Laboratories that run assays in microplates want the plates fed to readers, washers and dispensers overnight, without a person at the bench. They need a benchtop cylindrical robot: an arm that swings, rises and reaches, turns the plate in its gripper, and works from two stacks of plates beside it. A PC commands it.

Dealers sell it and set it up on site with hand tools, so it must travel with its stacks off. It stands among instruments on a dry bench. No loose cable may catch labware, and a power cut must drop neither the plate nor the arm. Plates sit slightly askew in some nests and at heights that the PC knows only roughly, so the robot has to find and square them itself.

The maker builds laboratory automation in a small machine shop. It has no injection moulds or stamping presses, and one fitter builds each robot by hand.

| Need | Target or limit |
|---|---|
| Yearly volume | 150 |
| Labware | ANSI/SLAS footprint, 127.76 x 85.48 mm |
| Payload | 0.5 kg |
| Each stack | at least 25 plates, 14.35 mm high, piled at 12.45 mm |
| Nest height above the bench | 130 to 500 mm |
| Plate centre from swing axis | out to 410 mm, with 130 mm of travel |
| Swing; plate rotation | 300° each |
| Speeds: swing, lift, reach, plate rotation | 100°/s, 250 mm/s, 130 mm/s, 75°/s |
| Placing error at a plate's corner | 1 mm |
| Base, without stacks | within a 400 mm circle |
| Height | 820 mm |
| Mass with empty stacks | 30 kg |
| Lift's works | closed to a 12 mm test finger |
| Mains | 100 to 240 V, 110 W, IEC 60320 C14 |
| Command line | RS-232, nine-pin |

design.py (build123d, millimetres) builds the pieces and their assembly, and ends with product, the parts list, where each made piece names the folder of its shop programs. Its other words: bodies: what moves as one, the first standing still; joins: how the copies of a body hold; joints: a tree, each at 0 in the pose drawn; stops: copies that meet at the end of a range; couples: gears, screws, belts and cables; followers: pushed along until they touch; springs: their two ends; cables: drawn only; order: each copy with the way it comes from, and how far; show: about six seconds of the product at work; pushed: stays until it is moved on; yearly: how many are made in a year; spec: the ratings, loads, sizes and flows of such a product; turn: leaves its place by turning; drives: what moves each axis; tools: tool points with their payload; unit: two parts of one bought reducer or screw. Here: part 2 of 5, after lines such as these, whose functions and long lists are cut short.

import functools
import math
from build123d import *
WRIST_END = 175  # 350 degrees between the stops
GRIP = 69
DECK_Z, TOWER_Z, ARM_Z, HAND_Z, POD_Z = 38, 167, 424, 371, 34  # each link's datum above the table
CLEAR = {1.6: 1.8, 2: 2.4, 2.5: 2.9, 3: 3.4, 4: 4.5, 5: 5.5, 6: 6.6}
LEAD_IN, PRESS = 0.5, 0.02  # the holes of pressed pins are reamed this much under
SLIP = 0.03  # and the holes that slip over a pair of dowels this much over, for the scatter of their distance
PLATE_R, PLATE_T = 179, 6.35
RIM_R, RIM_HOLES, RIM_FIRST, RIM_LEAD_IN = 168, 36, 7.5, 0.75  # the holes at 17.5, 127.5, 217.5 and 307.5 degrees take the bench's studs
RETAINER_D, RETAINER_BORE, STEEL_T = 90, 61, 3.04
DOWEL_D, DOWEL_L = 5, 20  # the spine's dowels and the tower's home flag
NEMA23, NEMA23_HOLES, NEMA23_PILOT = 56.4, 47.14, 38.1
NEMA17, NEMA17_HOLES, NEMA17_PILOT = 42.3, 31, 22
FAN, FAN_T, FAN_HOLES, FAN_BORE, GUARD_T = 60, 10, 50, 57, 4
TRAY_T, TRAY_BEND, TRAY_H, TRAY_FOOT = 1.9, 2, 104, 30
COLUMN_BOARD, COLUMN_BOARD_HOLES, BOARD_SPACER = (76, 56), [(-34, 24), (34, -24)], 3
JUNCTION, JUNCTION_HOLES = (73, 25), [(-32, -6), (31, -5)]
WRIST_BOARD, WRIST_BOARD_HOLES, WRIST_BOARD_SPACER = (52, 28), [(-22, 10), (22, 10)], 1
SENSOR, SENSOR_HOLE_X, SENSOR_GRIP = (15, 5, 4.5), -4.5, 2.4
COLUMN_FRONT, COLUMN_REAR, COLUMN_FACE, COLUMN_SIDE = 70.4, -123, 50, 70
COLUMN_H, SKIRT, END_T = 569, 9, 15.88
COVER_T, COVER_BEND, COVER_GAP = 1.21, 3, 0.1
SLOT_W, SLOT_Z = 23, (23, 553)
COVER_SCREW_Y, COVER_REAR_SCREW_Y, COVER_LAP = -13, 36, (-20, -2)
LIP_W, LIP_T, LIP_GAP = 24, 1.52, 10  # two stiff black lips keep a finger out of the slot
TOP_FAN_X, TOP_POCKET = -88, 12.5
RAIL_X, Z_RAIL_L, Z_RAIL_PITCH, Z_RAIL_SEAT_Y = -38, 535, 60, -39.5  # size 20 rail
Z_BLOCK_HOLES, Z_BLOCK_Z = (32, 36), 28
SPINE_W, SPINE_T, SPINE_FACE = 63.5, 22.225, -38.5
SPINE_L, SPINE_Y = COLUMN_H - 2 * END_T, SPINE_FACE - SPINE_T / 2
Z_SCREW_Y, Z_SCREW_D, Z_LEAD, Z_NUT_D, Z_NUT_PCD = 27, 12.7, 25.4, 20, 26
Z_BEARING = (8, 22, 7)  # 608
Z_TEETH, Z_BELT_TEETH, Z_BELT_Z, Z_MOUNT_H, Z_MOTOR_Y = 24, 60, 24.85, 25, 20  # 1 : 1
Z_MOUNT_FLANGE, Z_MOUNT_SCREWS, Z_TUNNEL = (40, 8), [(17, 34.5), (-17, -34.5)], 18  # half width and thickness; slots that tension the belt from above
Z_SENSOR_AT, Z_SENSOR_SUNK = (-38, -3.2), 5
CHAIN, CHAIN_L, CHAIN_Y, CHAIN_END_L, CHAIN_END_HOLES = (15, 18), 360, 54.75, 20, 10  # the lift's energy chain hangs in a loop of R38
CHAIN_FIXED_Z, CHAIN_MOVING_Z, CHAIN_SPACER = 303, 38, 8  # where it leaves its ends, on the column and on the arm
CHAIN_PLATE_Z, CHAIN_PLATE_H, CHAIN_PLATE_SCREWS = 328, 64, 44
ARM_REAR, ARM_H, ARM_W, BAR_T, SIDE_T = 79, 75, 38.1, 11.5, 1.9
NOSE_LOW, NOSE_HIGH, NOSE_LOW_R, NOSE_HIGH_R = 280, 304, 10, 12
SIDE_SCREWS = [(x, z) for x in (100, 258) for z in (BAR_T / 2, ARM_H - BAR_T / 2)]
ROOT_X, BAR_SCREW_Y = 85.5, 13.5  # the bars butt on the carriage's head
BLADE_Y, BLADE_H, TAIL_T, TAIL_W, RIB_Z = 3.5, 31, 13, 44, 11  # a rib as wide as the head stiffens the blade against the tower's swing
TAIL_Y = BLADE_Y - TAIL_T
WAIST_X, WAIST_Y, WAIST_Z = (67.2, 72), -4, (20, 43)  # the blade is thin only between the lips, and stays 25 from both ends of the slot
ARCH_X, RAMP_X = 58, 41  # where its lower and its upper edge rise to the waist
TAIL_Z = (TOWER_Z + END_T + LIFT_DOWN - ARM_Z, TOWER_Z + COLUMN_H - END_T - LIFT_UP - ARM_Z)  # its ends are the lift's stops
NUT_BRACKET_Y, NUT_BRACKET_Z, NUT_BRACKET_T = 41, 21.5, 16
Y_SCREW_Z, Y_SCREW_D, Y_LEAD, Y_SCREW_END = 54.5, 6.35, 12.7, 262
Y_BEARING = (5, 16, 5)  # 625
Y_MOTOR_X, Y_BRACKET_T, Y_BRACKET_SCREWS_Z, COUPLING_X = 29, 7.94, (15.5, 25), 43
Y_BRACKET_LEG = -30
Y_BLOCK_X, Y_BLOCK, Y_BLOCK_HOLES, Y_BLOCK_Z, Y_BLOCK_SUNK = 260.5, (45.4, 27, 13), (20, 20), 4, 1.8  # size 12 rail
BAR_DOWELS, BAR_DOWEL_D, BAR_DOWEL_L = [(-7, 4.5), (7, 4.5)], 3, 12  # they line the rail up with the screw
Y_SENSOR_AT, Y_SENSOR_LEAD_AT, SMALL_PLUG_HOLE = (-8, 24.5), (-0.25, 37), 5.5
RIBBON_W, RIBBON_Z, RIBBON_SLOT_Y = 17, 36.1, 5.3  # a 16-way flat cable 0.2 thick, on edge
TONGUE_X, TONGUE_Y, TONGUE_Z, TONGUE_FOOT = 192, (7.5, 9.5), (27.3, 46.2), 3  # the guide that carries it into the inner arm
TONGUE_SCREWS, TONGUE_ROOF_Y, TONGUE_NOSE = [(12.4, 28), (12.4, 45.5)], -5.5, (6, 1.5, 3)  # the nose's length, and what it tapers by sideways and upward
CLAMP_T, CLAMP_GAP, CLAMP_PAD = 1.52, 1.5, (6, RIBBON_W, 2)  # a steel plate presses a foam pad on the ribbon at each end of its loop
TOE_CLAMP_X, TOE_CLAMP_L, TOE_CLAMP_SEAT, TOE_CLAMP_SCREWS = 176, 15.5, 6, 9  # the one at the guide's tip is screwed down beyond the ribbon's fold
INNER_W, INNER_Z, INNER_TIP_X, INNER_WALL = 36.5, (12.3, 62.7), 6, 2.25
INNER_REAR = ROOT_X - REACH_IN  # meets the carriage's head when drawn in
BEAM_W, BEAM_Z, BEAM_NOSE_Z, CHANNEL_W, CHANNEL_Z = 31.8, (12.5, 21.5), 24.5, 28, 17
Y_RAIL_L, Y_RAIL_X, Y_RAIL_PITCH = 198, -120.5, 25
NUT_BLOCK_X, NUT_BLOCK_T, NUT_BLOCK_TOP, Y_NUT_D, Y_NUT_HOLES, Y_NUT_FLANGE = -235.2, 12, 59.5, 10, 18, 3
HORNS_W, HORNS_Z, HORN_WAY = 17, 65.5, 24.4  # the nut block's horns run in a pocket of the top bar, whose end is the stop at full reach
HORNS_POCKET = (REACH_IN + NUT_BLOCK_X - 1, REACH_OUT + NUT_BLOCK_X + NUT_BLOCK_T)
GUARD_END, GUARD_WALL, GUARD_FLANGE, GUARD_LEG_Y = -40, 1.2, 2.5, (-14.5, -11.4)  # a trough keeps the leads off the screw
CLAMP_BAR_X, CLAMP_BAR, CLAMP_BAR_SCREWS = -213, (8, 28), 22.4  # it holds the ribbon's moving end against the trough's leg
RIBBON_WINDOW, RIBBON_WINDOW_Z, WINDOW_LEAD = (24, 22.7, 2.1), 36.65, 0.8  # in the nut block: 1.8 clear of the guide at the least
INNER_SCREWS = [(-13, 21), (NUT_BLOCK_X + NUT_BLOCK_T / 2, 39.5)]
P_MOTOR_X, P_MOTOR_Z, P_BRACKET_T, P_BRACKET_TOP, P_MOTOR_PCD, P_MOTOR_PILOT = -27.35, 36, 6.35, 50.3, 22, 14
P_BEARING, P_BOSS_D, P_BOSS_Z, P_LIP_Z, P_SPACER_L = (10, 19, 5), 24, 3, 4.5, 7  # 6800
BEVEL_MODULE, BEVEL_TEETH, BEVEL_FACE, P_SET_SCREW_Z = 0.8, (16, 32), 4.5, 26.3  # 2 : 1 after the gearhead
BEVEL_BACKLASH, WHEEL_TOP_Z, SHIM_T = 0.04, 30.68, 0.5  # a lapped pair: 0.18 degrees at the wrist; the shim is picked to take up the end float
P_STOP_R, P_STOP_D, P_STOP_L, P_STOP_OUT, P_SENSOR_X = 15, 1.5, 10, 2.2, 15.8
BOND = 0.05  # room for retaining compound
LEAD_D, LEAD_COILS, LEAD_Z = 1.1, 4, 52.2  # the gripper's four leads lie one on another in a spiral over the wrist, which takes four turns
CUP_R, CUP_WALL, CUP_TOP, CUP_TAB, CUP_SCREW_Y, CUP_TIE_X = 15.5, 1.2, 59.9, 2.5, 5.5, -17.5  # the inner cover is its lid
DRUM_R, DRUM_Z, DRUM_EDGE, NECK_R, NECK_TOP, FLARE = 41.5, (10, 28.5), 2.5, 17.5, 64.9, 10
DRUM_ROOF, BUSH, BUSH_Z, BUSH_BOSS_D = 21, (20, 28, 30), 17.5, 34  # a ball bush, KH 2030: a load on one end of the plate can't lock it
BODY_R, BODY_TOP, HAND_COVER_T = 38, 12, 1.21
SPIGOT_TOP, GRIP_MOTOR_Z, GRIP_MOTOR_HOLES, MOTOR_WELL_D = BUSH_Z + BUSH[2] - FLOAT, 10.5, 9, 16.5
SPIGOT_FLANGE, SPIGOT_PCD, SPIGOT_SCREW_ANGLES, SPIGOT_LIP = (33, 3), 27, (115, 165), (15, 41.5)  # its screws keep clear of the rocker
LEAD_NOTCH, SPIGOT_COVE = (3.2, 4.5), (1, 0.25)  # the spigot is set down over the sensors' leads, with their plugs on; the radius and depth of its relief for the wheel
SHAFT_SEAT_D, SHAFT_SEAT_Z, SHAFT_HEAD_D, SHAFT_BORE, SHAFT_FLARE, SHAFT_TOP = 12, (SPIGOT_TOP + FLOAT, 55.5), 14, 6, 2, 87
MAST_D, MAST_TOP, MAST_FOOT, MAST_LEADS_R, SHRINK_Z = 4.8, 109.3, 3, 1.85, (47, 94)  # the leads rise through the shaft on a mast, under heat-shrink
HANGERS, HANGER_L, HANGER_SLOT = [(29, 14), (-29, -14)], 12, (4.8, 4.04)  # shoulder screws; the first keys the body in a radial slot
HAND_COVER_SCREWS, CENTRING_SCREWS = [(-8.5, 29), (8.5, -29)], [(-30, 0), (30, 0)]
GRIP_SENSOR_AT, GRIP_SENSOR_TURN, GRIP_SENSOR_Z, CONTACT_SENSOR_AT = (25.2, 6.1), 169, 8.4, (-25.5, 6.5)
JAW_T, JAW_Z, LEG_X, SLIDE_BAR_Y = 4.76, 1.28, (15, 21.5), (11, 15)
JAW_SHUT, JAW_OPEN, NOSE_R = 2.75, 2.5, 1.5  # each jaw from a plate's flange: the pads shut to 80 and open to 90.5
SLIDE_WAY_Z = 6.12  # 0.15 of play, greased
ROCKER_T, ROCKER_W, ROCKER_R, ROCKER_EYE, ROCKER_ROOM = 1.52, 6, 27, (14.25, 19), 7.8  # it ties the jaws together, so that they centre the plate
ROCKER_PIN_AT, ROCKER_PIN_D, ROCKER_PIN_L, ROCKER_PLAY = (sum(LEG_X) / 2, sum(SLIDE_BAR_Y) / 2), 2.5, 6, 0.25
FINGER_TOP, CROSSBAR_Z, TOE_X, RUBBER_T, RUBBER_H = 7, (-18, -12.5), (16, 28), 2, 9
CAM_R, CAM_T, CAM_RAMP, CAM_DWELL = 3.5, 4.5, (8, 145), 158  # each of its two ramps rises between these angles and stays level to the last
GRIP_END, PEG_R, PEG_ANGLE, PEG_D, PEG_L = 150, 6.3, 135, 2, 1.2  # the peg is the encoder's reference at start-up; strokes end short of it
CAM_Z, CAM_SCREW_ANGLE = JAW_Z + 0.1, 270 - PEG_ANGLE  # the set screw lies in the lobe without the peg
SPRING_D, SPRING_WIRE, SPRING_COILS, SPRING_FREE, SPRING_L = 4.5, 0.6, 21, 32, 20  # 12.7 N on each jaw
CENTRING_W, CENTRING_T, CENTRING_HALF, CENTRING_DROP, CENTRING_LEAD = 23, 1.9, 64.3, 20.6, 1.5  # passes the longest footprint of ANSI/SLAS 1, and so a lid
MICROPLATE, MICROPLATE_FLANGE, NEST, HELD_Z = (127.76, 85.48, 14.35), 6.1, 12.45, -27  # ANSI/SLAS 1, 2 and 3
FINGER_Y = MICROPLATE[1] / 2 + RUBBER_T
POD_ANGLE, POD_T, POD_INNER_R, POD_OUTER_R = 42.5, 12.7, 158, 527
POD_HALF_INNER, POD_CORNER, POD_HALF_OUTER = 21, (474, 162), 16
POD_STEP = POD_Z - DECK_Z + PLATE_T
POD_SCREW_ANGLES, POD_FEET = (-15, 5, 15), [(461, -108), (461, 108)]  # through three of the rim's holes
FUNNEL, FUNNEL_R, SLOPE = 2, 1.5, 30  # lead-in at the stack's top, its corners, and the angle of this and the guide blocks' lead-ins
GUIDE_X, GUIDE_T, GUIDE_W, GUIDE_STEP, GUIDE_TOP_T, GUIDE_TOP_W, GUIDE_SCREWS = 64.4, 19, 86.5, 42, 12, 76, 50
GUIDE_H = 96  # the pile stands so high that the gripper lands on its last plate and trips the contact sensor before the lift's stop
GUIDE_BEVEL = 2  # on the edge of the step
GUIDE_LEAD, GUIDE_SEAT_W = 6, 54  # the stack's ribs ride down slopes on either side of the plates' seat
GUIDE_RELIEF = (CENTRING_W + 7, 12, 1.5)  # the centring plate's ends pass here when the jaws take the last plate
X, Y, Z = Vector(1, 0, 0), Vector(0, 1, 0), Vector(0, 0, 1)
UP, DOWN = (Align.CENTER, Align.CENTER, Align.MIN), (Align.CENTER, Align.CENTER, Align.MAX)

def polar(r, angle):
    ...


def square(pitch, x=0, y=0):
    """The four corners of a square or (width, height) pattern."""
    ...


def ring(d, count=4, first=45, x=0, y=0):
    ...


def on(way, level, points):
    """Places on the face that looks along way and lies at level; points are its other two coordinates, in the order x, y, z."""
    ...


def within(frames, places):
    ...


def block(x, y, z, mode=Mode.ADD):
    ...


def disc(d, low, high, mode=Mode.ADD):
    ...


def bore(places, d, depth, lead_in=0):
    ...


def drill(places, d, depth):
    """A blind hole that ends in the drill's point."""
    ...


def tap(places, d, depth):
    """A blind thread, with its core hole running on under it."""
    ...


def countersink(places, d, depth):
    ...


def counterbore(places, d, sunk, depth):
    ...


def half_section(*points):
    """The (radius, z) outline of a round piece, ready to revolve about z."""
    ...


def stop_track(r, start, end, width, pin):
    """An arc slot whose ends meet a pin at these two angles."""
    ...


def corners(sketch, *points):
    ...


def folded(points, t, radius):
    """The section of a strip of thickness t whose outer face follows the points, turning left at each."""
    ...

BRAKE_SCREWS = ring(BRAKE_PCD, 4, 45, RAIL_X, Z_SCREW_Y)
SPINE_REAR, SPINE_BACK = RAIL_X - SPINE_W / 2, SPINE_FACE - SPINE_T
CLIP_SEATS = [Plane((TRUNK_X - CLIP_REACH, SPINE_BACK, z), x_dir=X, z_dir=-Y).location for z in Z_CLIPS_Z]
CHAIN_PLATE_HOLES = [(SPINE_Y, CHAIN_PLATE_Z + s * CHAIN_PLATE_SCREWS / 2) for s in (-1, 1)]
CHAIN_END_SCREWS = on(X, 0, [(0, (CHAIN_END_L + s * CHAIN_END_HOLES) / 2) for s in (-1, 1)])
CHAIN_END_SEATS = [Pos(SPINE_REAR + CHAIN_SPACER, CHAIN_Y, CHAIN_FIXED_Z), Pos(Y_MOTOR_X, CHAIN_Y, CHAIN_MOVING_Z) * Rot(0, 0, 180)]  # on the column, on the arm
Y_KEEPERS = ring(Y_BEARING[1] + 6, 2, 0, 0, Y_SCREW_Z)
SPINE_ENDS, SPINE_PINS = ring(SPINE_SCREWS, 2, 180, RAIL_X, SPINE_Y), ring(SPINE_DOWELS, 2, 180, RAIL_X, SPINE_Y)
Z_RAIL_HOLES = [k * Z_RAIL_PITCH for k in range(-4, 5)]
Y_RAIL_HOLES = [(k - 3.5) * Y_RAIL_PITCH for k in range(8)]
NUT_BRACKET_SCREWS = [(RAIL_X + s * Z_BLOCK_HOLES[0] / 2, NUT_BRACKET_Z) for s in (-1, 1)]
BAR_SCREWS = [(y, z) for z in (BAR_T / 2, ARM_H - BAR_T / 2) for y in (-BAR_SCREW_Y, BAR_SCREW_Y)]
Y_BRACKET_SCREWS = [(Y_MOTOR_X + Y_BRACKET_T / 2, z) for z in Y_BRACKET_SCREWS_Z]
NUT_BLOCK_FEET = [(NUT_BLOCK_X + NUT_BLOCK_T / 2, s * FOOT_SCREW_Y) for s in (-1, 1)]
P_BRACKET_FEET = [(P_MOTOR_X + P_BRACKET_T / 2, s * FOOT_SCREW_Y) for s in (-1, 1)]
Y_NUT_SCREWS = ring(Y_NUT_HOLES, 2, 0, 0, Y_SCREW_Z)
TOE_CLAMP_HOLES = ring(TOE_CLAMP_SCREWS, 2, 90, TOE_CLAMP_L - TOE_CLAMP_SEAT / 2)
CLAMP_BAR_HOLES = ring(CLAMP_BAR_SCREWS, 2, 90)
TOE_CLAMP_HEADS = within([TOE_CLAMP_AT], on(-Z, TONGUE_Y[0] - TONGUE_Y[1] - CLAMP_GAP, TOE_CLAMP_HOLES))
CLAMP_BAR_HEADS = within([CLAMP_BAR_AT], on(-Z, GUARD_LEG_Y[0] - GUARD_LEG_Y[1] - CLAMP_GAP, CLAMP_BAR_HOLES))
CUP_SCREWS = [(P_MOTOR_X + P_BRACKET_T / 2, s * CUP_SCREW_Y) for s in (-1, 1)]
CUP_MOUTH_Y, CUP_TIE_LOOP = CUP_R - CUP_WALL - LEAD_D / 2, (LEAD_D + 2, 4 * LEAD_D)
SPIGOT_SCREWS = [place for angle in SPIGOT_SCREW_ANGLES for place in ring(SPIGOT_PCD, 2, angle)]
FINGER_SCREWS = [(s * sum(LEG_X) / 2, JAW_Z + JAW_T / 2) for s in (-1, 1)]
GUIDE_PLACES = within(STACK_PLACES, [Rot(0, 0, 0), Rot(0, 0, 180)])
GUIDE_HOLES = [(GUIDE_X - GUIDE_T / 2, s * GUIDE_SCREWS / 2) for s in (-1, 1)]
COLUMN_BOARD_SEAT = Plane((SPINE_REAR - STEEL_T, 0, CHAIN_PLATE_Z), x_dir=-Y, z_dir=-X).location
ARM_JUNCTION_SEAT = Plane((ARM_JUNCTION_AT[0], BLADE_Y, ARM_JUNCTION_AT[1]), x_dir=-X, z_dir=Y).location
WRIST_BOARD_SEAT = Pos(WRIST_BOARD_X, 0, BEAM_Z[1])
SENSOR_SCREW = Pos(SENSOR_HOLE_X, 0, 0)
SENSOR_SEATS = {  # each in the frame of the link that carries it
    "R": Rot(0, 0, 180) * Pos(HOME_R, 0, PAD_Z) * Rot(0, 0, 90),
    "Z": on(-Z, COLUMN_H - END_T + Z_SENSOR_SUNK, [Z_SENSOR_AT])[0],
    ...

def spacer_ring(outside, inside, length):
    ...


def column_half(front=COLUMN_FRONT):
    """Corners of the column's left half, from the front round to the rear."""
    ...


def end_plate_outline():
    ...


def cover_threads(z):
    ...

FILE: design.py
def make_column_top_plate():
    with BuildPart() as plate:
        with BuildSketch() as outline:
            end_plate_outline()
            fillet(outline.vertices(), 2 * COVER_BEND)
        extrude(amount=END_T)
        with BuildSketch():  # room for the fan, and for the reach motor at the top of the lift
            with Locations((TOP_FAN_X, 0)):
                RectangleRounded(FAN + 3, FAN + 3, 4.5)
            with Locations((19, 6)):
                RectangleRounded(74, 76, 7)
            with Locations((22, CHAIN_Y - 12)):
                RectangleRounded(26, 38, 7)
        extrude(amount=TOP_POCKET, mode=Mode.SUBTRACT)
        with BuildSketch(), Locations((Z_SENSOR_AT[0] - 7, Z_SENSOR_AT[1])):  # the home sensor and its lead
            SlotOverall(SENSOR[0] + 20, SENSOR[1] + 3.5)
        extrude(amount=Z_SENSOR_SUNK, mode=Mode.SUBTRACT)
        bore(on(Z, END_T, [(TOP_FAN_X, 0)]), FAN_BORE, END_T)
        bore(on(Z, END_T, square(FAN_HOLES, TOP_FAN_X)), CLEAR[3], END_T)
        bore(on(-Z, 0, [(RAIL_X, Z_SCREW_Y)]), Z_BEARING[1], Z_BEARING[2], 0.3)  # the screw's end floats in this bearing
        bore(on(-Z, 0, [(RAIL_X, Z_SCREW_Y)]), Z_BEARING[1] - 3, Z_BEARING[2] + 2)
        tap(on(-Z, 0, BRAKE_SCREWS), 3, 6.2)
        counterbore(on(Z, END_T, SPINE_ENDS), 6, 6.5, END_T)
        drill(on(-Z, 0, SPINE_PINS), DOWEL_D + SLIP, 11.5)
        tap([Pos(0, 0, END_T - COLUMN_H) * SENSOR_SEATS["Z"] * SENSOR_SCREW], 2, 4.3)
        cover_threads(END_T / 2)
    return plate.part


def make_spine():
    with BuildPart() as spine:
        block((SPINE_REAR, SPINE_REAR + SPINE_W), (SPINE_BACK, SPINE_FACE), (0, SPINE_L))
        block((RAIL_X - 10, RAIL_X + 10.2), (Z_RAIL_SEAT_Y, SPINE_FACE), (0, SPINE_L), Mode.SUBTRACT)  # the rail lies against the rear shoulder
        bore(on(Y, SPINE_FACE, [(RAIL_X, SPINE_L / 2 + z) for z in Z_RAIL_HOLES]), 5, SPINE_T)
        for way, z in ((-Z, 0), (Z, SPINE_L)):
            tap(on(way, z, SPINE_ENDS), 6, 13)
            drill(on(way, z, SPINE_PINS), DOWEL_D - PRESS, 11.5)
        tap(within([Pos(0, 0, -END_T)], on(-X, SPINE_REAR, CHAIN_PLATE_HOLES) + CLIP_SEATS), 4, 8.7)
    return spine.part


def make_chain_plate():  # carries the chain's fixed end in front and the column's board behind
    with BuildPart() as plate:
        with BuildSketch(Plane.YZ.offset(SPINE_REAR)):
            with Locations((SPINE_BACK, CHAIN_PLATE_Z)):
                RectangleRounded(CHAIN_Y + CHAIN[1] / 2 - SPINE_BACK, CHAIN_PLATE_H, 4, align=(Align.MIN, Align.CENTER))
        extrude(amount=-STEEL_T)
        bore(on(X, SPINE_REAR, CHAIN_PLATE_HOLES), CLEAR[4], STEEL_T)
        bore(within([Pos(-CHAIN_SPACER, 0, 0) * CHAIN_END_SEATS[0]], CHAIN_END_SCREWS), 3, STEEL_T)
        bore(within([COLUMN_BOARD_SEAT], on(Z, 0, COLUMN_BOARD_HOLES)), 2.5, STEEL_T)
    return plate.part


def cover_section(left):
    """A cover's outer face, anticlockwise. The right one laps over the left at the front."""
    if left:
        return [(COLUMN_FRONT, COVER_LAP[0]), *column_half(), (COLUMN_REAR, 0.25)]
    return [(COLUMN_REAR, -0.25), *[(x, -y) for x, y in column_half(COLUMN_FRONT + COVER_T)[::-1]], (COLUMN_FRONT + COVER_T, COVER_LAP[1])]


def column_cover(left):
    with BuildPart() as cover:
        extrude(Plane.XY.offset(-SKIRT) * folded(cover_section(left), COVER_T, COVER_BEND), COLUMN_H + SKIRT)
        block((0, 100), (COVER_LAP[0] - 1, SLOT_W / 2) if left else (-SLOT_W / 2, 0), SLOT_Z, Mode.SUBTRACT)
        for z in (END_T / 2, COLUMN_H - END_T / 2):
            bore(on(X, COLUMN_FRONT + COVER_T, [(COVER_SCREW_Y, z)]), CLEAR[3], 3)
            bore(on(-X, COLUMN_REAR, [(COVER_REAR_SCREW_Y * (1 if left else -1), z)]), CLEAR[3], 3)
    return cover.part


def make_left_column_cover():
    return column_cover(True)


def make_right_column_cover():
    return column_cover(False)


def make_slot_lip():
    with BuildPart() as lip:
        Box(SLOT_Z[1] - SLOT_Z[0] - 1, LIP_W, LIP_T, align=UP)
    return lip.part


def make_lift_motor_mount():  # a bridge over the belt
    half, (wide, flange) = NEMA23 / 2, Z_MOUNT_FLANGE
    side = [(half, -27), (half, wide), (6, wide)]
    with BuildPart() as mount:
        with BuildSketch() as outline:
            Polygon(*side, *[(-x, -y) for x, y in side], align=None)
            fillet(outline.vertices(), 3)
            with Locations(*Z_MOUNT_SCREWS):
                SlotCenterToCenter(3, CLEAR[4], mode=Mode.SUBTRACT)
        extrude(amount=Z_MOUNT_H)
        for s in (-1, 1):
            block((-NEMA23, NEMA23), (s * half, s * wide), (flange, Z_MOUNT_H), Mode.SUBTRACT)
        block((-NEMA23, NEMA23), (-Z_TUNNEL, Z_TUNNEL), (0, Z_MOUNT_H - 3.5), Mode.SUBTRACT)
        bore(on(Z, Z_MOUNT_H, [(0, 0)]), NEMA23_PILOT + 0.1, Z_MOUNT_H, LEAD_IN)
        bore(on(Z, Z_MOUNT_H, square(NEMA23_HOLES)), 4, Z_MOUNT_H)
    return mount.part


# ================================================================ carriage and outer arm
def make_carriage():
    """One piece: the tail on the rail block, a ribbed blade with a waist between the slot's lips, and the head that carries the arm."""
    rear, front, (low, high) = RAIL_X - TAIL_W / 2, RAIL_X + TAIL_W / 2, WAIST_Z
    with BuildSketch(Plane.XZ.offset(-BLADE_Y)) as side:
        Polygon((rear, TAIL_Z[0]), (front, TAIL_Z[0]), (front + 16, 0), (ARCH_X, 0), (ARCH_X, low), (ARM_REAR, low), (ARM_REAR, 0), (ROOT_X, 0), (ROOT_X, ARM_H), (ARM_REAR, ARM_H),
                (ARM_REAR, high), (RAMP_X + high - BLADE_H, high), (RAMP_X, BLADE_H), (front, BLADE_H), (front, TAIL_Z[1]), (rear, TAIL_Z[1]), align=None)
        fillet(corners(side, (front, BLADE_H), (front + 16, 0), (ARCH_X, low), (ARM_REAR, low), (RAMP_X, BLADE_H)), 7.5)
        fillet(corners(side, (ARM_REAR, high)), 3.5)
    with BuildPart() as carriage:
        extrude(side.sketch, BLADE_Y + ARM_W / 2, dir=-Y)
        block((front + 1, WAIST_X[0]), (-ARM_W / 2, TAIL_Y), (RIB_Z, high), Mode.INTERSECT)  # the rib; a driver passes under it to the bottom bar's screw
        extrude(side.sketch, TAIL_T, dir=-Y)
        block(WAIST_X, (TAIL_Y, WAIST_Y), (0, ARM_H), Mode.SUBTRACT)
        block((ARM_REAR, ROOT_X), (-ARM_W / 2, ARM_W / 2), (0, ARM_H))
        counterbore(on(Y, BLADE_Y, square(Z_BLOCK_HOLES, RAIL_X, Z_BLOCK_Z)), 5, 5.7, TAIL_T)
        bore(on(Y, BLADE_Y, NUT_BRACKET_SCREWS), 5, TAIL_T)
        counterbore(on(Y, BLADE_Y, Y_BRACKET_SCREWS), 4, 4.4, BLADE_Y + ARM_W / 2)
        tap(within([ARM_JUNCTION_SEAT], on(Z, 0, JUNCTION_HOLES)), 2.5, 6.5)
        head = ROOT_X - ARM_REAR
        bore(on(X, ROOT_X, [(0, Y_SCREW_Z)]), Y_BEARING[1], Y_BEARING[2], 0.3)
        bore(on(X, ROOT_X, [(0, Y_SCREW_Z)]), Y_BEARING[1] - 3, head)
        bore(on(X, ROOT_X, Y_KEEPERS), 4, head)
        bore(on(X, ROOT_X, BAR_SCREWS), CLEAR[4], head)
        bore(on(X, ROOT_X, BAR_DOWELS), BAR_DOWEL_D - PRESS, head)
        bore(on(X, ROOT_X, TONGUE_SCREWS), 2.5, head)
        bore(on(X, ROOT_X, [Y_SENSOR_LEAD_AT]), SMALL_PLUG_HOLE, ROOT_X - RAMP_X)  # the home sensor's lead passes the lips inside the waist
        with BuildSketch(Plane.YZ.offset(ARM_REAR)), Locations((RIBBON_SLOT_Y, RIBBON_Z)):  # the ribbon's bare end is threaded through
            SlotCenterToCenter(RIBBON_W, 3.5, rotation=90)
        extrude(amount=head, mode=Mode.SUBTRACT)
        bore([SENSOR_SEATS["Y"] * SENSOR_SCREW], 2, head)
    return carriage.part


def make_lift_nut_bracket():  # it rests on the nut's flange
    low = NUT_BRACKET_Z - NUT_BRACKET_T / 2
    with BuildPart() as bracket:
        block((RAIL_X - TAIL_W / 2, RAIL_X + TAIL_W / 2), (BLADE_Y, NUT_BRACKET_Y), (low, low + NUT_BRACKET_T))
        bore(on(-Z, low, [(RAIL_X, Z_SCREW_Y)]), Z_NUT_D + 0.2, NUT_BRACKET_T, 0.3)
        tap(on(-Z, low, ring(Z_NUT_PCD, 4, 45, RAIL_X, Z_SCREW_Y)), 3, 6)
        bore(on(Y, NUT_BRACKET_Y, NUT_BRACKET_SCREWS), CLEAR[5], NUT_BRACKET_Y)
    return bracket.part


def make_reach_motor_bracket():  # stands on the carriage's blade and against its rib; its arm tows the lift's chain
    half, rib, front, arm, tip = NEMA17 / 2, -ARM_W / 2, Y_MOTOR_X + Y_BRACKET_T, (CHAIN_MOVING_Z, CHAIN_MOVING_Z + CHAIN_END_L), CHAIN_Y + 5
    with BuildPart() as bracket:
        with BuildSketch(Plane.YZ.offset(Y_MOTOR_X)) as face:
            Polygon((Y_BRACKET_LEG, RIB_Z), (rib, RIB_Z), (rib, BLADE_H), (half, BLADE_H), (half, arm[0]), (tip, arm[0]), (tip, arm[1]), (half, arm[1]),
                    (half, Y_SCREW_Z + half), (-half, Y_SCREW_Z + half), (Y_BRACKET_LEG, BLADE_H), align=None)
            fillet(corners(face, (half, arm[0]), (half, arm[1])), 6)
            with Locations((rib + 2, BLADE_H - 2)):
                Circle(3, mode=Mode.SUBTRACT)  # corner relief
        extrude(amount=Y_BRACKET_T)
        bore(on(-X, Y_MOTOR_X, [(0, Y_SCREW_Z)]), NEMA17_PILOT + 0.1, Y_BRACKET_T, LEAD_IN)
        bore(on(X, front, square(NEMA17_HOLES, 0, Y_SCREW_Z)), CLEAR[3], Y_BRACKET_T)
        bore(within(CHAIN_END_SEATS[1:], CHAIN_END_SCREWS), 3, Y_BRACKET_T)
        bore(on(-Y, Y_BRACKET_LEG, Y_BRACKET_SCREWS), 4, rib - Y_BRACKET_LEG)
    return bracket.part


def make_ribbon_guide():  # a wall for the ribbon to roll along, a roof against the screw, and a nose that leads the clamp and the fold into the nut block
    (inside, outside), seat, (nose, sideways, upward) = TONGUE_Y, TONGUE_Y[0] - CLAMP_GAP, TONGUE_NOSE
    thick, high = outside - seat + CLAMP_T, TONGUE_Z[1] - TONGUE_Z[0]
    with BuildPart() as guide:
        for x, taper in ((TONGUE_X, 0), (TONGUE_X + nose, 2)):
            with BuildSketch(Plane.YZ.offset(x)), Locations((outside - thick / 2, sum(TONGUE_Z) / 2)):
                Rectangle(thick - taper * sideways, high - taper * upward)
        loft(ruled=True)
        block((ROOT_X, TONGUE_X), TONGUE_Y, TONGUE_Z)
        block((TOE_CLAMP_X + TOE_CLAMP_L - TOE_CLAMP_SEAT, TONGUE_X), (seat, outside), TONGUE_Z)
        with BuildSketch(Plane.XY.offset(TONGUE_Z[1])):
            Polygon((ROOT_X, TONGUE_ROOF_Y), (TOE_CLAMP_X, TONGUE_ROOF_Y), (TONGUE_X, outside - thick), (TONGUE_X, outside), (ROOT_X, outside), align=None)
        extrude(amount=-GUARD_WALL)
        block((ROOT_X, ROOT_X + TONGUE_FOOT), (inside, BEAM_W / 2 - 0.3), (TONGUE_SCREWS[0][1] - 3.5, TONGUE_SCREWS[1][1] + 3.5))
        countersink(on(X, ROOT_X + TONGUE_FOOT, TONGUE_SCREWS), 2.5, TONGUE_FOOT)
        countersink(TOE_CLAMP_HEADS, 2.5, outside - seat)
    return guide.part


def make_toe_clamp():
    with BuildPart() as clamp:
        with BuildSketch():
            RectangleRounded(TOE_CLAMP_L, RIBBON_W, 1, align=(Align.MIN, Align.CENTER))
        extrude(amount=CLAMP_T)
        bore(on(Z, CLAMP_T, TOE_CLAMP_HOLES), 2.5, CLAMP_T)
    return clamp.part


def make_clamp_bar():
    with BuildPart() as bar:
        with BuildSketch():
            RectangleRounded(*CLAMP_BAR, 1)
        extrude(amount=CLAMP_T)
        bore(on(Z, CLAMP_T, CLAMP_BAR_HOLES), 2.5, CLAMP_T)
    return bar.part


def make_clamp_pad():
    with BuildPart() as pad:
        Box(*CLAMP_PAD, align=UP)
    return pad.part


def arm_side(rear):
    """The outer arm from the side, with its slanted, rounded nose."""
    with BuildSketch(Plane.XZ) as side:
        Polygon((rear, 0), (NOSE_LOW, 0), (NOSE_HIGH, ARM_H), (rear, ARM_H), align=None)
        fillet(corners(side, (NOSE_LOW, 0)), NOSE_LOW_R)
        fillet(corners(side, (NOSE_HIGH, ARM_H)), NOSE_HIGH_R)
    return side.sketch


def arm_bar(low):
    extrude(arm_side(ROOT_X), ARM_W / 2, both=True)
    block((0, NOSE_HIGH), (-ARM_W, ARM_W), (low, low + BAR_T), Mode.INTERSECT)
    tap(on(-X, ROOT_X, [(y, z) for y, z in BAR_SCREWS if low < z < low + BAR_T]), 4, 8.7)
    for x, z in SIDE_SCREWS:
        for s in (-1, 1) if low < z < low + BAR_T else ():
            if low == 0 and x > Y_BLOCK_X - Y_BLOCK[0] / 2:  # these open into the seat of the rail's block
                bore(on(Y * s, s * ARM_W / 2, [(x, z)]), 3, ARM_W / 2)
            else:
                tap(on(Y * s, s * ARM_W / 2, [(x, z)]), 3, 5.2)


def make_arm_bottom_bar():
    with BuildPart() as bar:
        arm_bar(0)
        block((0, NOSE_HIGH), (-6.6, 6.6), (BAR_T - 3, BAR_T), Mode.SUBTRACT)  # the rail runs in this groove
        with BuildSketch(Plane.XY.offset(Y_BLOCK_Z)):
            with Locations((Y_BLOCK_X + 4, 0)):
                RectangleRounded(Y_BLOCK[0] + 16, Y_BLOCK[1] + 0.2, 3.5)  # seat of the rail's block
        extrude(amount=BAR_T, mode=Mode.SUBTRACT)
        counterbore(on(-Z, 0, square(Y_BLOCK_HOLES, Y_BLOCK_X)), 3, Y_BLOCK_SUNK, BAR_T)
        drill(on(-X, ROOT_X, BAR_DOWELS), BAR_DOWEL_D + SLIP, BAR_DOWEL_L - 4)
    return bar.part


def make_arm_top_bar():
    first, last = HORNS_POCKET
    with BuildPart() as bar:
        arm_bar(ARM_H - BAR_T)
        with BuildSketch(Plane.XY.offset(HORNS_Z + 0.5)), Locations(((first + last) / 2, 0)):
            RectangleRounded(last - first, HORN_WAY, 3.5)
        extrude(amount=-BAR_T, mode=Mode.SUBTRACT)
    return bar.part


def arm_side_plate(s):
    with BuildPart() as plate:
        extrude(arm_side(ARM_REAR), SIDE_T, dir=Y * s)
        countersink(on(Y * s, s * SIDE_T, SIDE_SCREWS), 3, SIDE_T)
    return plate.part


def make_left_side_plate():
    return arm_side_plate(1)


def make_right_side_plate():
    return arm_side_plate(-1)


# ================================================================ inner arm
def round_tipped(width, rear):
    with Locations((INNER_TIP_X, 0)):
        Circle(width / 2)
        Rectangle(INNER_TIP_X - rear, width, align=(Align.MAX, Align.CENTER))


def make_inner_beam():
    with BuildPart() as beam:
        with BuildSketch(Plane.XY.offset(BEAM_Z[0])):
            round_tipped(BEAM_W, INNER_REAR)
        extrude(amount=BEAM_NOSE_Z - BEAM_Z[0])
        block((INNER_REAR, -17), (-BEAM_W, BEAM_W), (BEAM_Z[1], BEAM_NOSE_Z), Mode.SUBTRACT)
        with BuildSketch(Plane.XY.offset(CHANNEL_Z)):
            with Locations((-18, 0)):
                RectangleRounded(-INNER_REAR, CHANNEL_W, 3.5, align=(Align.MAX, Align.CENTER))
        extrude(amount=-CHANNEL_Z, mode=Mode.SUBTRACT)
        disc(P_BOSS_D, P_BOSS_Z, BEAM_Z[0])
        bore(on(Z, BEAM_NOSE_Z, [(0, 0)]), P_BEARING[1] + BOND, BEAM_NOSE_Z - P_LIP_Z, LEAD_IN)
        bore(on(Z, BEAM_NOSE_Z, [(0, 0)]), P_BEARING[1] - 3, BEAM_NOSE_Z)
        floor = BEAM_Z[1] - CHANNEL_Z
        bore(on(Z, BEAM_Z[1], [(Y_RAIL_X + x, 0) for x in Y_RAIL_HOLES]), 3, floor)
        countersink(on(-Z, CHANNEL_Z, NUT_BLOCK_FEET + P_BRACKET_FEET), 3, floor)
        bore(within([WRIST_BOARD_SEAT], on(Z, 0, WRIST_BOARD_HOLES)), 2.5, floor)
        drill(on(-Z, BEAM_Z[0], [(P_STOP_R, 0)]), P_STOP_D + BOND, P_STOP_L - P_STOP_OUT + 0.2)
        tap([SENSOR_SEATS["P"] * SENSOR_SCREW], 2, 4.3)
        for s in (-1, 1):
            tap(on(Y * s, s * BEAM_W / 2, INNER_SCREWS[:1]), 3, 6.6)
    return beam.part

def make_inner_cover():
    with BuildPart() as cover:
        with BuildSketch(Plane.XY.offset(INNER_Z[0])):
            round_tipped(INNER_W, INNER_REAR)
        extrude(amount=INNER_Z[1] - INNER_Z[0])
        chamfer(cover.edges().group_by(Axis.Z)[-1], 0.3)
        with BuildSketch(Plane.XY.offset(INNER_Z[0])):
            round_tipped(INNER_W - 2 * INNER_WALL, INNER_REAR)
        extrude(amount=INNER_Z[1] - INNER_Z[0] - INNER_WALL, mode=Mode.SUBTRACT)
        with BuildSketch(Plane.XY.offset(INNER_Z[1])), Locations((INNER_REAR, 0)):  # the nut block's horns stand in this notch
            RectangleRounded(2 * (NUT_BLOCK_X + NUT_BLOCK_T + 0.7 - INNER_REAR), HORN_WAY, 3.5)
        extrude(amount=-INNER_WALL, mode=Mode.SUBTRACT)
        for s in (-1, 1):
            countersink(on(Y * s, s * INNER_W / 2, INNER_SCREWS), 3, INNER_WALL)
    return cover.part


def make_reach_nut_block():
    half, horn = BEAM_W / 2, HORNS_W / 2
    with BuildPart() as nut_block:
        with BuildSketch(Plane.YZ.offset(NUT_BLOCK_X)) as face:
            Polygon((0, BEAM_Z[1]), (half, BEAM_Z[1]), (half, NUT_BLOCK_TOP), (horn, NUT_BLOCK_TOP), (horn, HORNS_Z), (0, HORNS_Z), align=None)
            fillet(corners(face, (horn, NUT_BLOCK_TOP)), 3.3)
            mirror(about=Plane.YZ)
            with Locations((0, Y_SCREW_Z + 10)):
                SlotCenterToCenter(20, Y_NUT_D + 0.1, rotation=90, mode=Mode.SUBTRACT)
            with Locations((0, RIBBON_WINDOW_Z)):
                RectangleRounded(*RIBBON_WINDOW, mode=Mode.SUBTRACT)  # the ribbon and its guide pass here
        extrude(amount=NUT_BLOCK_T)
        chamfer(nut_block.faces().sort_by(Axis.X)[0].inner_wires()[0].edges(), WINDOW_LEAD)
        bore(on(X, NUT_BLOCK_X + NUT_BLOCK_T, Y_NUT_SCREWS), 3, NUT_BLOCK_T)
        bore(on(-Z, BEAM_Z[1], NUT_BLOCK_FEET), 3, 6.5)
        bore(on(Y, BEAM_W / 2, INNER_SCREWS[1:]), 3, BEAM_W)
    return nut_block.part


def make_screw_guard():  # its front end lies on the wrist's motor; the ribbon's moving end stands on the lower seat of its leg, under the clamp bar
    start, half, floor = NUT_BLOCK_X + NUT_BLOCK_T + Y_NUT_FLANGE, Y_SCREW_D / 2 + 1, P_MOTOR_Z + 14
    leg, (outside, inside) = (start, CLAMP_BAR_X + CLAMP_BAR[0] / 2), GUARD_LEG_Y
    with BuildPart() as guard:
        block((start, GUARD_END), (-half - GUARD_WALL, half + GUARD_WALL), (floor - GUARD_WALL, NUT_BLOCK_TOP))
        block((P_MOTOR_X - 61, GUARD_END), (-BEAM_W, BEAM_W), (0, floor), Mode.SUBTRACT)
        block((start, start + GUARD_FLANGE), (outside, -outside), (floor - GUARD_WALL, NUT_BLOCK_TOP))
        block(leg, (outside, inside + CLAMP_GAP), (RIBBON_Z - CLAMP_BAR[1] / 2, floor + GUARD_WALL))
        block(leg, (inside, inside + CLAMP_GAP), (RIBBON_Z - RIBBON_W / 2 - 0.2, RIBBON_Z + RIBBON_W / 2 + 0.2), Mode.SUBTRACT)
        block((start + GUARD_FLANGE, GUARD_END), (-half, half), (floor, NUT_BLOCK_TOP), Mode.SUBTRACT)
        bore(on(-X, start, [(0, Y_SCREW_Z)]), 2 * half - 0.4, GUARD_FLANGE)
        bore(on(-X, start, Y_NUT_SCREWS), CLEAR[3], GUARD_FLANGE)
        countersink(CLAMP_BAR_HEADS, 2.5, inside + CLAMP_GAP - outside)
    return guard.part


def make_wrist_motor_bracket():
    with BuildPart() as bracket:
        with BuildSketch(Plane.YZ.offset(P_MOTOR_X)) as outline:
            with Locations((0, BEAM_Z[1])):
                Rectangle(BEAM_W - 1, P_BRACKET_TOP - BEAM_Z[1], align=(Align.CENTER, Align.MIN))
            chamfer(outline.vertices().group_by(Axis.Y)[-1], 7)  # leads pass over these corners
        extrude(amount=P_BRACKET_T)
        bore(on(-X, P_MOTOR_X, [(0, P_MOTOR_Z)]), P_MOTOR_PILOT + 0.1, P_BRACKET_T, 0.3)
        bore(on(-X, P_MOTOR_X, ring(P_MOTOR_PCD, 4, 0, 0, P_MOTOR_Z)), CLEAR[3], P_BRACKET_T)
        tap(on(-Z, BEAM_Z[1], P_BRACKET_FEET), 3, 6.4)
        tap(on(Z, P_BRACKET_TOP, CUP_SCREWS), 2.5, 6.2)
    return bracket.part


def make_lead_cup():  # the gripper's leads wind and unwind in it, and are tied to the tongue at its mouth
    floor, mouth, (low, high) = P_BRACKET_TOP + CUP_WALL, CUP_MOUTH_Y - LEAD_D / 2, (LEAD_Z - LEAD_D / 2, LEAD_Z + 3.5 * LEAD_D)
    with BuildPart() as cup:
        disc(2 * CUP_R, P_BRACKET_TOP, CUP_TOP)
        block((P_MOTOR_X, 0), (-CUP_SCREW_Y, CUP_SCREW_Y), (P_BRACKET_TOP, P_BRACKET_TOP + CUP_TAB))
        block((P_MOTOR_X, P_MOTOR_X + P_BRACKET_T), (-CUP_SCREW_Y - 3, CUP_SCREW_Y + 3), (P_BRACKET_TOP, P_BRACKET_TOP + CUP_TAB))
        block((CUP_TIE_X - 3, 0), (mouth - 2, mouth), (low, high))
        disc(2 * (CUP_R - CUP_WALL), floor, CUP_TOP, Mode.SUBTRACT)
        block((-CUP_R, 0), (mouth, CUP_R), (floor, CUP_TOP), Mode.SUBTRACT)
        disc(10, P_BRACKET_TOP, floor, Mode.SUBTRACT)
        bore(on(Z, P_BRACKET_TOP + CUP_TAB, CUP_SCREWS), CLEAR[2.5], CUP_TAB)
    return cup.part


def make_wrist_bearing_spacer():
    return spacer_ring(P_BEARING[1] - 0.1, P_BEARING[1] - 3, P_SPACER_L)


# ================================================================ gripper
HAND_DROP = ARM_Z - HAND_Z
CIRCLIP_Z = HAND_DROP + WHEEL_TOP_Z + SHIM_T  # the gripper hangs by it on the shim and the bevel wheel


def wrist_shaft_outline():
    """Outside of the hollow wrist shaft from its head up, as (radius, z); knurled and 0.03 tight in the neck."""
    seat, journal, shoulder = SHAFT_SEAT_D / 2 + 0.015, P_BEARING[0] / 2, HAND_DROP + P_LIP_Z
    return [(SHAFT_HEAD_D / 2, SHAFT_SEAT_Z[0] - 2), (SHAFT_HEAD_D / 2, SHAFT_SEAT_Z[0]), (seat, SHAFT_SEAT_Z[0]), (seat, shoulder - 1), (seat - 0.3, shoulder), (journal, shoulder),
            (journal, SHAFT_TOP - LEAD_IN), (journal - LEAD_IN, SHAFT_TOP)]


def make_wrist_shaft():
    outline, journal, inside = wrist_shaft_outline(), P_BEARING[0] / 2, SHAFT_BORE / 2
    head = outline[0][1]
    with BuildPart() as shaft:
        revolve(half_section(*outline, (inside, SHAFT_TOP), (inside, head + SHAFT_FLARE), (inside + SHAFT_FLARE, head)), Axis.Z)
        revolve(half_section((4.8, CIRCLIP_Z - 0.1), (6, CIRCLIP_Z - 0.1), (6, CIRCLIP_Z + 1), (4.8, CIRCLIP_Z + 1)), Axis.Z, mode=Mode.SUBTRACT)  # DIN 471
        block((journal - 0.5, 6), (-5, 5), (HAND_DROP + P_SET_SCREW_Z - 2.5, HAND_DROP + P_SET_SCREW_Z + 2.5), Mode.SUBTRACT)  # flat for the set screw
    return shaft.part


def neck_bores():
    """Inside of the gripper housing from the drum's mouth up, as (radius, z)."""
    return [(BODY_R + 0.5, DRUM_Z[0]), (BODY_R + 0.5, DRUM_ROOF), (BUSH_BOSS_D / 2, DRUM_ROOF), (BUSH_BOSS_D / 2, BUSH_Z),
            (BUSH[1] / 2 + LEAD_IN, BUSH_Z), (BUSH[1] / 2, BUSH_Z + LEAD_IN), (BUSH[1] / 2, SHAFT_SEAT_Z[0]),
            (SHAFT_SEAT_D / 2 + LEAD_IN, SHAFT_SEAT_Z[0]), (SHAFT_SEAT_D / 2, SHAFT_SEAT_Z[0] + LEAD_IN),
            (SHAFT_SEAT_D / 2, SHAFT_SEAT_Z[1]), (P_BOSS_D / 2 + 0.5, SHAFT_SEAT_Z[1]), (P_BOSS_D / 2 + 0.5, NECK_TOP)]


def make_gripper_housing():
    with BuildPart() as housing:
        with BuildSketch(Plane.XZ) as section:
            Polygon((DRUM_R, DRUM_Z[0]), (DRUM_R, DRUM_Z[1]), (NECK_R, DRUM_Z[1]), (NECK_R, NECK_TOP), *neck_bores()[::-1], align=None)
            fillet(corners(section, (DRUM_R, DRUM_Z[1])), DRUM_EDGE)
            fillet(corners(section, (NECK_R, DRUM_Z[1])), FLARE)
        revolve(axis=Axis.Z)
        with BuildSketch(Plane.XY.offset(NECK_TOP)):  # the stop pin runs in this groove
            SlotArc(*stop_track(P_STOP_R, -WRIST_END, WRIST_END, 2, P_STOP_D))
        extrude(amount=-2, mode=Mode.SUBTRACT)
        tap(on(-Z, DRUM_ROOF, HANGERS), 3, 4.8)
    return housing.part


def floating_body_outline():
    """Outside of the floating body from the bottom up and into the seat of the spigot's flange, as (radius, z)."""
    seat = SPIGOT_FLANGE[0] / 2
    return [(BODY_R, HAND_COVER_T), (BODY_R, BODY_TOP - LEAD_IN), (BODY_R - LEAD_IN, BODY_TOP), (seat + 0.3, BODY_TOP), (seat, BODY_TOP - 0.3), (seat, GRIP_MOTOR_Z)]


def rocker_angle(travel):
    return math.degrees(math.atan2(ROCKER_PIN_AT[1] + travel, ROCKER_PIN_AT[0]))


def make_floating_body():
    island, seat = SLIDE_BAR_Y[1] + JAW_OPEN + 0.3, SLIDE_BAR_Y[1] + SPRING_L
    with BuildPart() as body:
        revolve(half_section((0, HAND_COVER_T), *floating_body_outline(), (0, GRIP_MOTOR_Z)), Axis.Z)
        with BuildSketch():  # the slides' ways, and a pocket for each spring
            Rectangle(2 * LEG_X[1] + 0.2, 3 * BODY_R)
            with Locations((0, island + BODY_R / 2), (0, -island - BODY_R / 2)):
                RectangleRounded(2 * LEG_X[0] - 0.4, BODY_R, 2.5, mode=Mode.SUBTRACT)
            Rectangle(SPRING_D + 0.6, 2 * seat)
            with Locations((0, seat - 1.75), (0, 1.75 - seat)):
                SlotOverall(SPRING_D + 4.5, 3.5)
        extrude(amount=SLIDE_WAY_Z, mode=Mode.SUBTRACT)
        with BuildSketch():  # the rocker swings in this pocket, on the boss that is left in its middle
            Circle(ROCKER_EYE[1] / 2 + 1.5)
            RectangleRounded(2 * ROCKER_R + 1.6, ROCKER_W + 6.5, 5, rotation=rocker_angle((JAW_OPEN - JAW_SHUT) / 2))
            Circle((ROCKER_EYE[0] - ROCKER_PLAY) / 2, mode=Mode.SUBTRACT)
        extrude(amount=ROCKER_ROOM, mode=Mode.SUBTRACT)
        with BuildSketch(Plane(SENSOR_SEATS["grip"])):  # wide enough to set the sensor by swinging it on its screw
            RectangleRounded(SENSOR[0] + 4, SENSOR[1] + 2, 3.3)
        extrude(amount=SENSOR[2], mode=Mode.SUBTRACT)
        with BuildSketch(Plane(SENSOR_SEATS["grip"])), Locations((5, 0)):  # its face is in the open, over the steel rocker's edge when the jaws shut on nothing
            RectangleRounded(SENSOR[0] - 6, SENSOR[1] + 2, 3.3)
        extrude(amount=SLIDE_WAY_Z - GRIP_SENSOR_Z, mode=Mode.SUBTRACT)
        bore([SENSOR_SEATS["grip"] * SENSOR_SCREW], 2, BODY_TOP)
        bore(on(-Z, SLIDE_WAY_Z, [(0, 0)]), 4.2, GRIP_MOTOR_Z)
        counterbore(on(-Z, SLIDE_WAY_Z, ring(GRIP_MOTOR_HOLES, 2, 0)), 1.6, 2.4, GRIP_MOTOR_Z - SLIDE_WAY_Z)
        with BuildSketch(), Locations(HANGERS[0]):
            SlotOverall(*HANGER_SLOT, rotation=math.degrees(math.atan2(*HANGERS[0][::-1])))
        extrude(amount=BODY_TOP, mode=Mode.SUBTRACT)
        bore(on(-Z, HAND_COVER_T, HANGERS[1:]), 4.2, BODY_TOP)
        bore(on(-Z, HAND_COVER_T, HANGERS), 7.5, DRUM_ROOF - HANGER_L - HAND_COVER_T)
        tap(on(-Z, HAND_COVER_T, HAND_COVER_SCREWS + CENTRING_SCREWS), 3, 5.8)
        bore(on(Z, GRIP_MOTOR_Z, SPIGOT_SCREWS), 2.5, GRIP_MOTOR_Z)
        tap([SENSOR_SEATS["contact"] * SENSOR_SCREW], 2, 4.3)
        bore(within([Rot(0, 0, GRIP + CAM_SCREW_ANGLE)], on(X, BODY_R, [(0, CAM_Z + CAM_T / 2)])), 3, BODY_R - LEG_X[0])  # the driver's way to the cam's set screw
    return body.part


def spigot_outline():
    """Outside of the spigot from its flange up, as (radius, z); its top meets the housing at the end of the float."""
    flange, shoulder, race = SPIGOT_FLANGE[0] / 2 - 0.06, GRIP_MOTOR_Z + SPIGOT_FLANGE[1], BUSH[0] / 2
    return [(flange, GRIP_MOTOR_Z), (flange, shoulder), (race, shoulder), (race, SPIGOT_TOP - LEAD_IN), (race - LEAD_IN, SPIGOT_TOP)]


def make_float_spigot():  # the ball bush's race, hardened and ground to 20 h6; its inside corners are round for the quench
    outline, lip, lip_z, (cove, deep), (wide, high) = spigot_outline(), SPIGOT_LIP[0] / 2, SPIGOT_LIP[1], SPIGOT_COVE, LEAD_NOTCH
    race, shoulder = outline[2]
    with BuildPart() as spigot:
        with BuildSketch(Plane.XZ) as section:
            Polygon(*outline, (lip, SPIGOT_TOP), (lip, lip_z), (MOTOR_WELL_D / 2, lip_z), (MOTOR_WELL_D / 2, GRIP_MOTOR_Z), align=None)
            with Locations((race - deep, shoulder)):
                Rectangle(cove, cove, align=Align.MIN)
                Circle(cove, align=Align.MIN, mode=Mode.SUBTRACT)
            fillet(corners(section, (MOTOR_WELL_D / 2, lip_z)), LEAD_IN)
        revolve(axis=Axis.Z)
        with BuildSketch(Plane.XZ), Locations((0, GRIP_MOTOR_Z)):
            SlotOverall(2 * high, wide, rotation=90)
        extrude(amount=BODY_R, both=True, mode=Mode.SUBTRACT)
        countersink(on(Z, shoulder, SPIGOT_SCREWS), 2.5, SPIGOT_FLANGE[1])
    return spigot.part


def make_lead_mast():  # it turns and floats with the gripper, so that neither motion reaches the leads' joints; their plugs pass through its foot
    top, foot = SPIGOT_LIP[1], MOTOR_WELL_D - 0.2
    with BuildPart() as mast:
        with BuildSketch(Plane.XY.offset(top)):
            Circle(foot / 2)
            Circle(foot / 2 - 1.5, mode=Mode.SUBTRACT)
            Rectangle(foot - 1.5, MAST_FOOT, rotation=45)
            Circle(MAST_D / 2)
        extrude(amount=-MAST_FOOT)
        chamfer(mast.faces().sort_by(Axis.Z)[-1].outer_wire().edges(), LEAD_IN)
        with BuildSketch(Plane.XY.offset(top)):
            Circle(MAST_D / 2)
            with PolarLocations(MAST_LEADS_R, 4):
                Rectangle(LEAD_D + 0.1, LEAD_D + 0.1, mode=Mode.SUBTRACT)
        extrude(amount=MAST_TOP - top)
    return mast.part


def make_gripper_cover():
    with BuildPart() as cover:
        disc(2 * BODY_R, 0, HAND_COVER_T)
        bore(on(Z, HAND_COVER_T, [(0, 0)] + HAND_COVER_SCREWS + CENTRING_SCREWS), CLEAR[3], HAND_COVER_T)
        bore(on(Z, HAND_COVER_T, HANGERS), 7.6, HAND_COVER_T)
        with BuildSketch():  # the cam's peg runs in this slot
            SlotArc(*stop_track(PEG_R, 90 - PEG_ANGLE, 90 - PEG_ANGLE + GRIP_END, PEG_D + 0.5, PEG_D))
        extrude(amount=HAND_COVER_T, mode=Mode.SUBTRACT)
    return cover.part


CAM_SCREW = Rot(0, 0, CAM_SCREW_ANGLE)


def make_grip_cam():  # two spiral ramps open both jaws with 0.1 N m, and their level ends keep them open without power
    top = CAM_R + JAW_SHUT + JAW_OPEN
    cliff = polar(top, 90 - CAM_DWELL)
    with BuildPart() as cam:
        with BuildSketch() as plan:
            with BuildLine():
                for a in (90, 270):
                    foot = (math.copysign(cliff[0], a - 180), polar(CAM_R, a)[1])
                    ramp = [polar(CAM_R + (top - CAM_R) * k / 6 * (1.15 - 0.15 * k / 6), a - CAM_RAMP[0] - (CAM_RAMP[1] - CAM_RAMP[0]) * k / 6) for k in range(7)]  # gentler as the springs stiffen
                    Line(foot, ramp[0])
                    Spline(*ramp)
                    RadiusArc(ramp[-1], polar(top, a - CAM_DWELL), top)
                    Line(polar(top, a - CAM_DWELL), (-foot[0], -foot[1]))
            make_face()
            fillet(corners(plan, (-cliff[0], CAM_R), (cliff[0], -CAM_R)), 1.7)
        extrude(amount=CAM_T)
        with Locations(polar(PEG_R, 90 - PEG_ANGLE)):
            Cylinder(PEG_D / 2, PEG_L, align=DOWN)
        bore(on(Z, CAM_T, [(0, 0)]), 3, CAM_T)
        bore(within([CAM_SCREW], on(X, top, [(0, CAM_T / 2)])), 2, top)
    return cam.part


def make_jaw_slide():
    with BuildPart() as slide:
        with BuildSketch(Plane.XY.offset(JAW_Z)) as plan:
            nose = CAM_R + JAW_SHUT + NOSE_R
            Polygon((0, nose), (NOSE_R, nose), (NOSE_R, SLIDE_BAR_Y[0]), (LEG_X[1], SLIDE_BAR_Y[0]), (LEG_X[1], FINGER_Y), (LEG_X[0], FINGER_Y), (LEG_X[0], SLIDE_BAR_Y[1]), (0, SLIDE_BAR_Y[1]), align=None)
            fillet(corners(plan, (LEG_X[0], SLIDE_BAR_Y[1])), 2.2)
            fillet(corners(plan, (NOSE_R, SLIDE_BAR_Y[0])), 1.6)
            mirror(about=Plane.YZ)
            with Locations((0, nose)):
                Circle(NOSE_R)  # it rides on the cam
        extrude(amount=JAW_T)
        tap(on(Y, FINGER_Y, FINGER_SCREWS), 2.5, 6.2)
        bore(on(Z, JAW_Z + JAW_T, [ROCKER_PIN_AT]), ROCKER_PIN_D - PRESS, JAW_T)
    return slide.part


def make_jaw_rocker():
    near, far = (math.hypot(ROCKER_PIN_AT[0], ROCKER_PIN_AT[1] + travel) for travel in (-JAW_SHUT, JAW_OPEN))
    with BuildPart() as rocker:
        with BuildSketch():
            Circle(ROCKER_EYE[1] / 2)
            SlotOverall(2 * ROCKER_R, ROCKER_W)
            Circle(ROCKER_EYE[0] / 2, mode=Mode.SUBTRACT)
            with PolarLocations((near + far) / 2, 2):
                SlotCenterToCenter(far - near + 0.4, ROCKER_PIN_D + ROCKER_PLAY, mode=Mode.SUBTRACT)
        extrude(amount=ROCKER_T)
    return rocker.part


def make_finger():
    with BuildPart() as finger:
        with BuildSketch(Plane.XZ.offset(-FINGER_Y)) as face:
            Polygon((0, CROSSBAR_Z[0]), (TOE_X[0], CROSSBAR_Z[0]), (TOE_X[0], HELD_Z), (TOE_X[1], HELD_Z), (TOE_X[1], CROSSBAR_Z[1]), (LEG_X[1], CROSSBAR_Z[1]),
                    (LEG_X[1], FINGER_TOP), (LEG_X[0], FINGER_TOP), (LEG_X[0], CROSSBAR_Z[1]), (0, CROSSBAR_Z[1]), align=None)
            fillet(corners(face, (TOE_X[0], CROSSBAR_Z[0]), (LEG_X[1], CROSSBAR_Z[1]), (LEG_X[0], CROSSBAR_Z[1])), 1.7)
            mirror(about=Plane.YZ)
        extrude(amount=-JAW_T)
        countersink(on(Y, FINGER_Y + JAW_T, FINGER_SCREWS), 2.5, JAW_T)
    return finger.part


def make_finger_insert():
    with BuildPart() as insert:
        with BuildSketch():
            RectangleRounded(TOE_X[1] - TOE_X[0], RUBBER_H, 0.5)
        extrude(amount=RUBBER_T)
    return insert.part


CENTRING_OUT = CENTRING_HALF + CENTRING_T
CENTRING_SECTION = [(CENTRING_OUT, -CENTRING_DROP), (CENTRING_OUT, 0), (-CENTRING_OUT, 0), (-CENTRING_OUT, -CENTRING_DROP)]


def make_centring_plate():  # its bevelled ends square a plate or its lid lengthwise; landing on a pile, it lifts the floating body
    with BuildPart() as plate:
        extrude(Plane.XZ * folded(CENTRING_SECTION, CENTRING_T, TRAY_BEND), CENTRING_W / 2, both=True)
        with BuildSketch(Plane.XZ), Locations((0, -CENTRING_DROP)):
            Trapezoid(2 * (CENTRING_HALF + CENTRING_LEAD), CENTRING_LEAD / math.tan(math.radians(SLOPE)), 90 - SLOPE, align=(Align.CENTER, Align.MIN))
        extrude(amount=CENTRING_W / 2, both=True, mode=Mode.SUBTRACT)
        countersink(on(-Z, -CENTRING_T, CENTRING_SCREWS), 3, CENTRING_T)
    return plate.part


def make_jaw_spring():
    with BuildPart() as spring:
        disc(SPRING_D, 0, SPRING_L)
        disc(SPRING_D - 2 * SPRING_WIRE, 0, SPRING_L, Mode.SUBTRACT)
    return spring.part


# ================================================================ stack base and stacks
def make_stack_base():
    inner, outer = polar(POD_INNER_R, POD_HALF_INNER), polar(POD_OUTER_R, POD_HALF_OUTER)
    flip = lambda p: (p[0], -p[1])
    with BuildPart() as base:
        with BuildSketch():
            with BuildLine():
                Polyline(flip(inner), flip(POD_CORNER), flip(outer))
                ThreePointArc(flip(outer), (POD_OUTER_R, 0), outer)
                Polyline(outer, POD_CORNER, inner)
                ThreePointArc(inner, (POD_INNER_R, 0), flip(inner))
            make_face()
        extrude(amount=-POD_T)
        disc(2 * PLATE_R + 0.4, -POD_STEP, 0, Mode.SUBTRACT)  # the base plate's rim lies in this step
        bore(on(Z, 0, [polar(RIM_R, a) for a in POD_SCREW_ANGLES]), 5, POD_T)
        bore(on(Z, 0, POD_FEET), 8, POD_T)
        bore(within(GUIDE_PLACES, on(Z, 0, GUIDE_HOLES)), CLEAR[5], POD_T)
    return base.part


def make_guide_block():  # its slopes lead the stack on, and the plates stand on its top
    waist = (GUIDE_TOP_W / 2, GUIDE_STEP + 6)
    with BuildPart() as guide:
        with BuildSketch(Plane.YZ.offset(GUIDE_X)) as face:
            Polygon((0, 0), (GUIDE_W / 2, 0), (GUIDE_W / 2, GUIDE_STEP - 3), waist, (waist[0], GUIDE_H - 3), (waist[0] - 3, GUIDE_H), (0, GUIDE_H), align=None)
            fillet(corners(face, waist), 7)
            mirror(about=Plane.YZ)
        extrude(amount=-GUIDE_T)
        block((0, GUIDE_X - GUIDE_TOP_T), (-GUIDE_W, GUIDE_W), (GUIDE_STEP, GUIDE_H), Mode.SUBTRACT)
        chamfer(guide.faces().sort_by(Axis.X)[0].edges().sort_by(Axis.Z)[-1], GUIDE_BEVEL)
        for s in (-1, 1):
            with BuildSketch(Plane.XZ.offset(s * GUIDE_SEAT_W / 2)):
                Polygon((GUIDE_X, GUIDE_H), (GUIDE_X - GUIDE_LEAD, GUIDE_H), (GUIDE_X, GUIDE_H - GUIDE_LEAD / math.tan(math.radians(SLOPE))), align=None)
            extrude(amount=s * GUIDE_W, mode=Mode.SUBTRACT)
        with BuildSketch(Plane.YZ.offset(GUIDE_X)), Locations((0, GUIDE_H)):
            RectangleRounded(GUIDE_RELIEF[0], 2 * GUIDE_RELIEF[1], 7)
        extrude(amount=-GUIDE_RELIEF[2], mode=Mode.SUBTRACT)
        tap(on(-Z, 0, GUIDE_HOLES), 5, 14)
    return guide.part
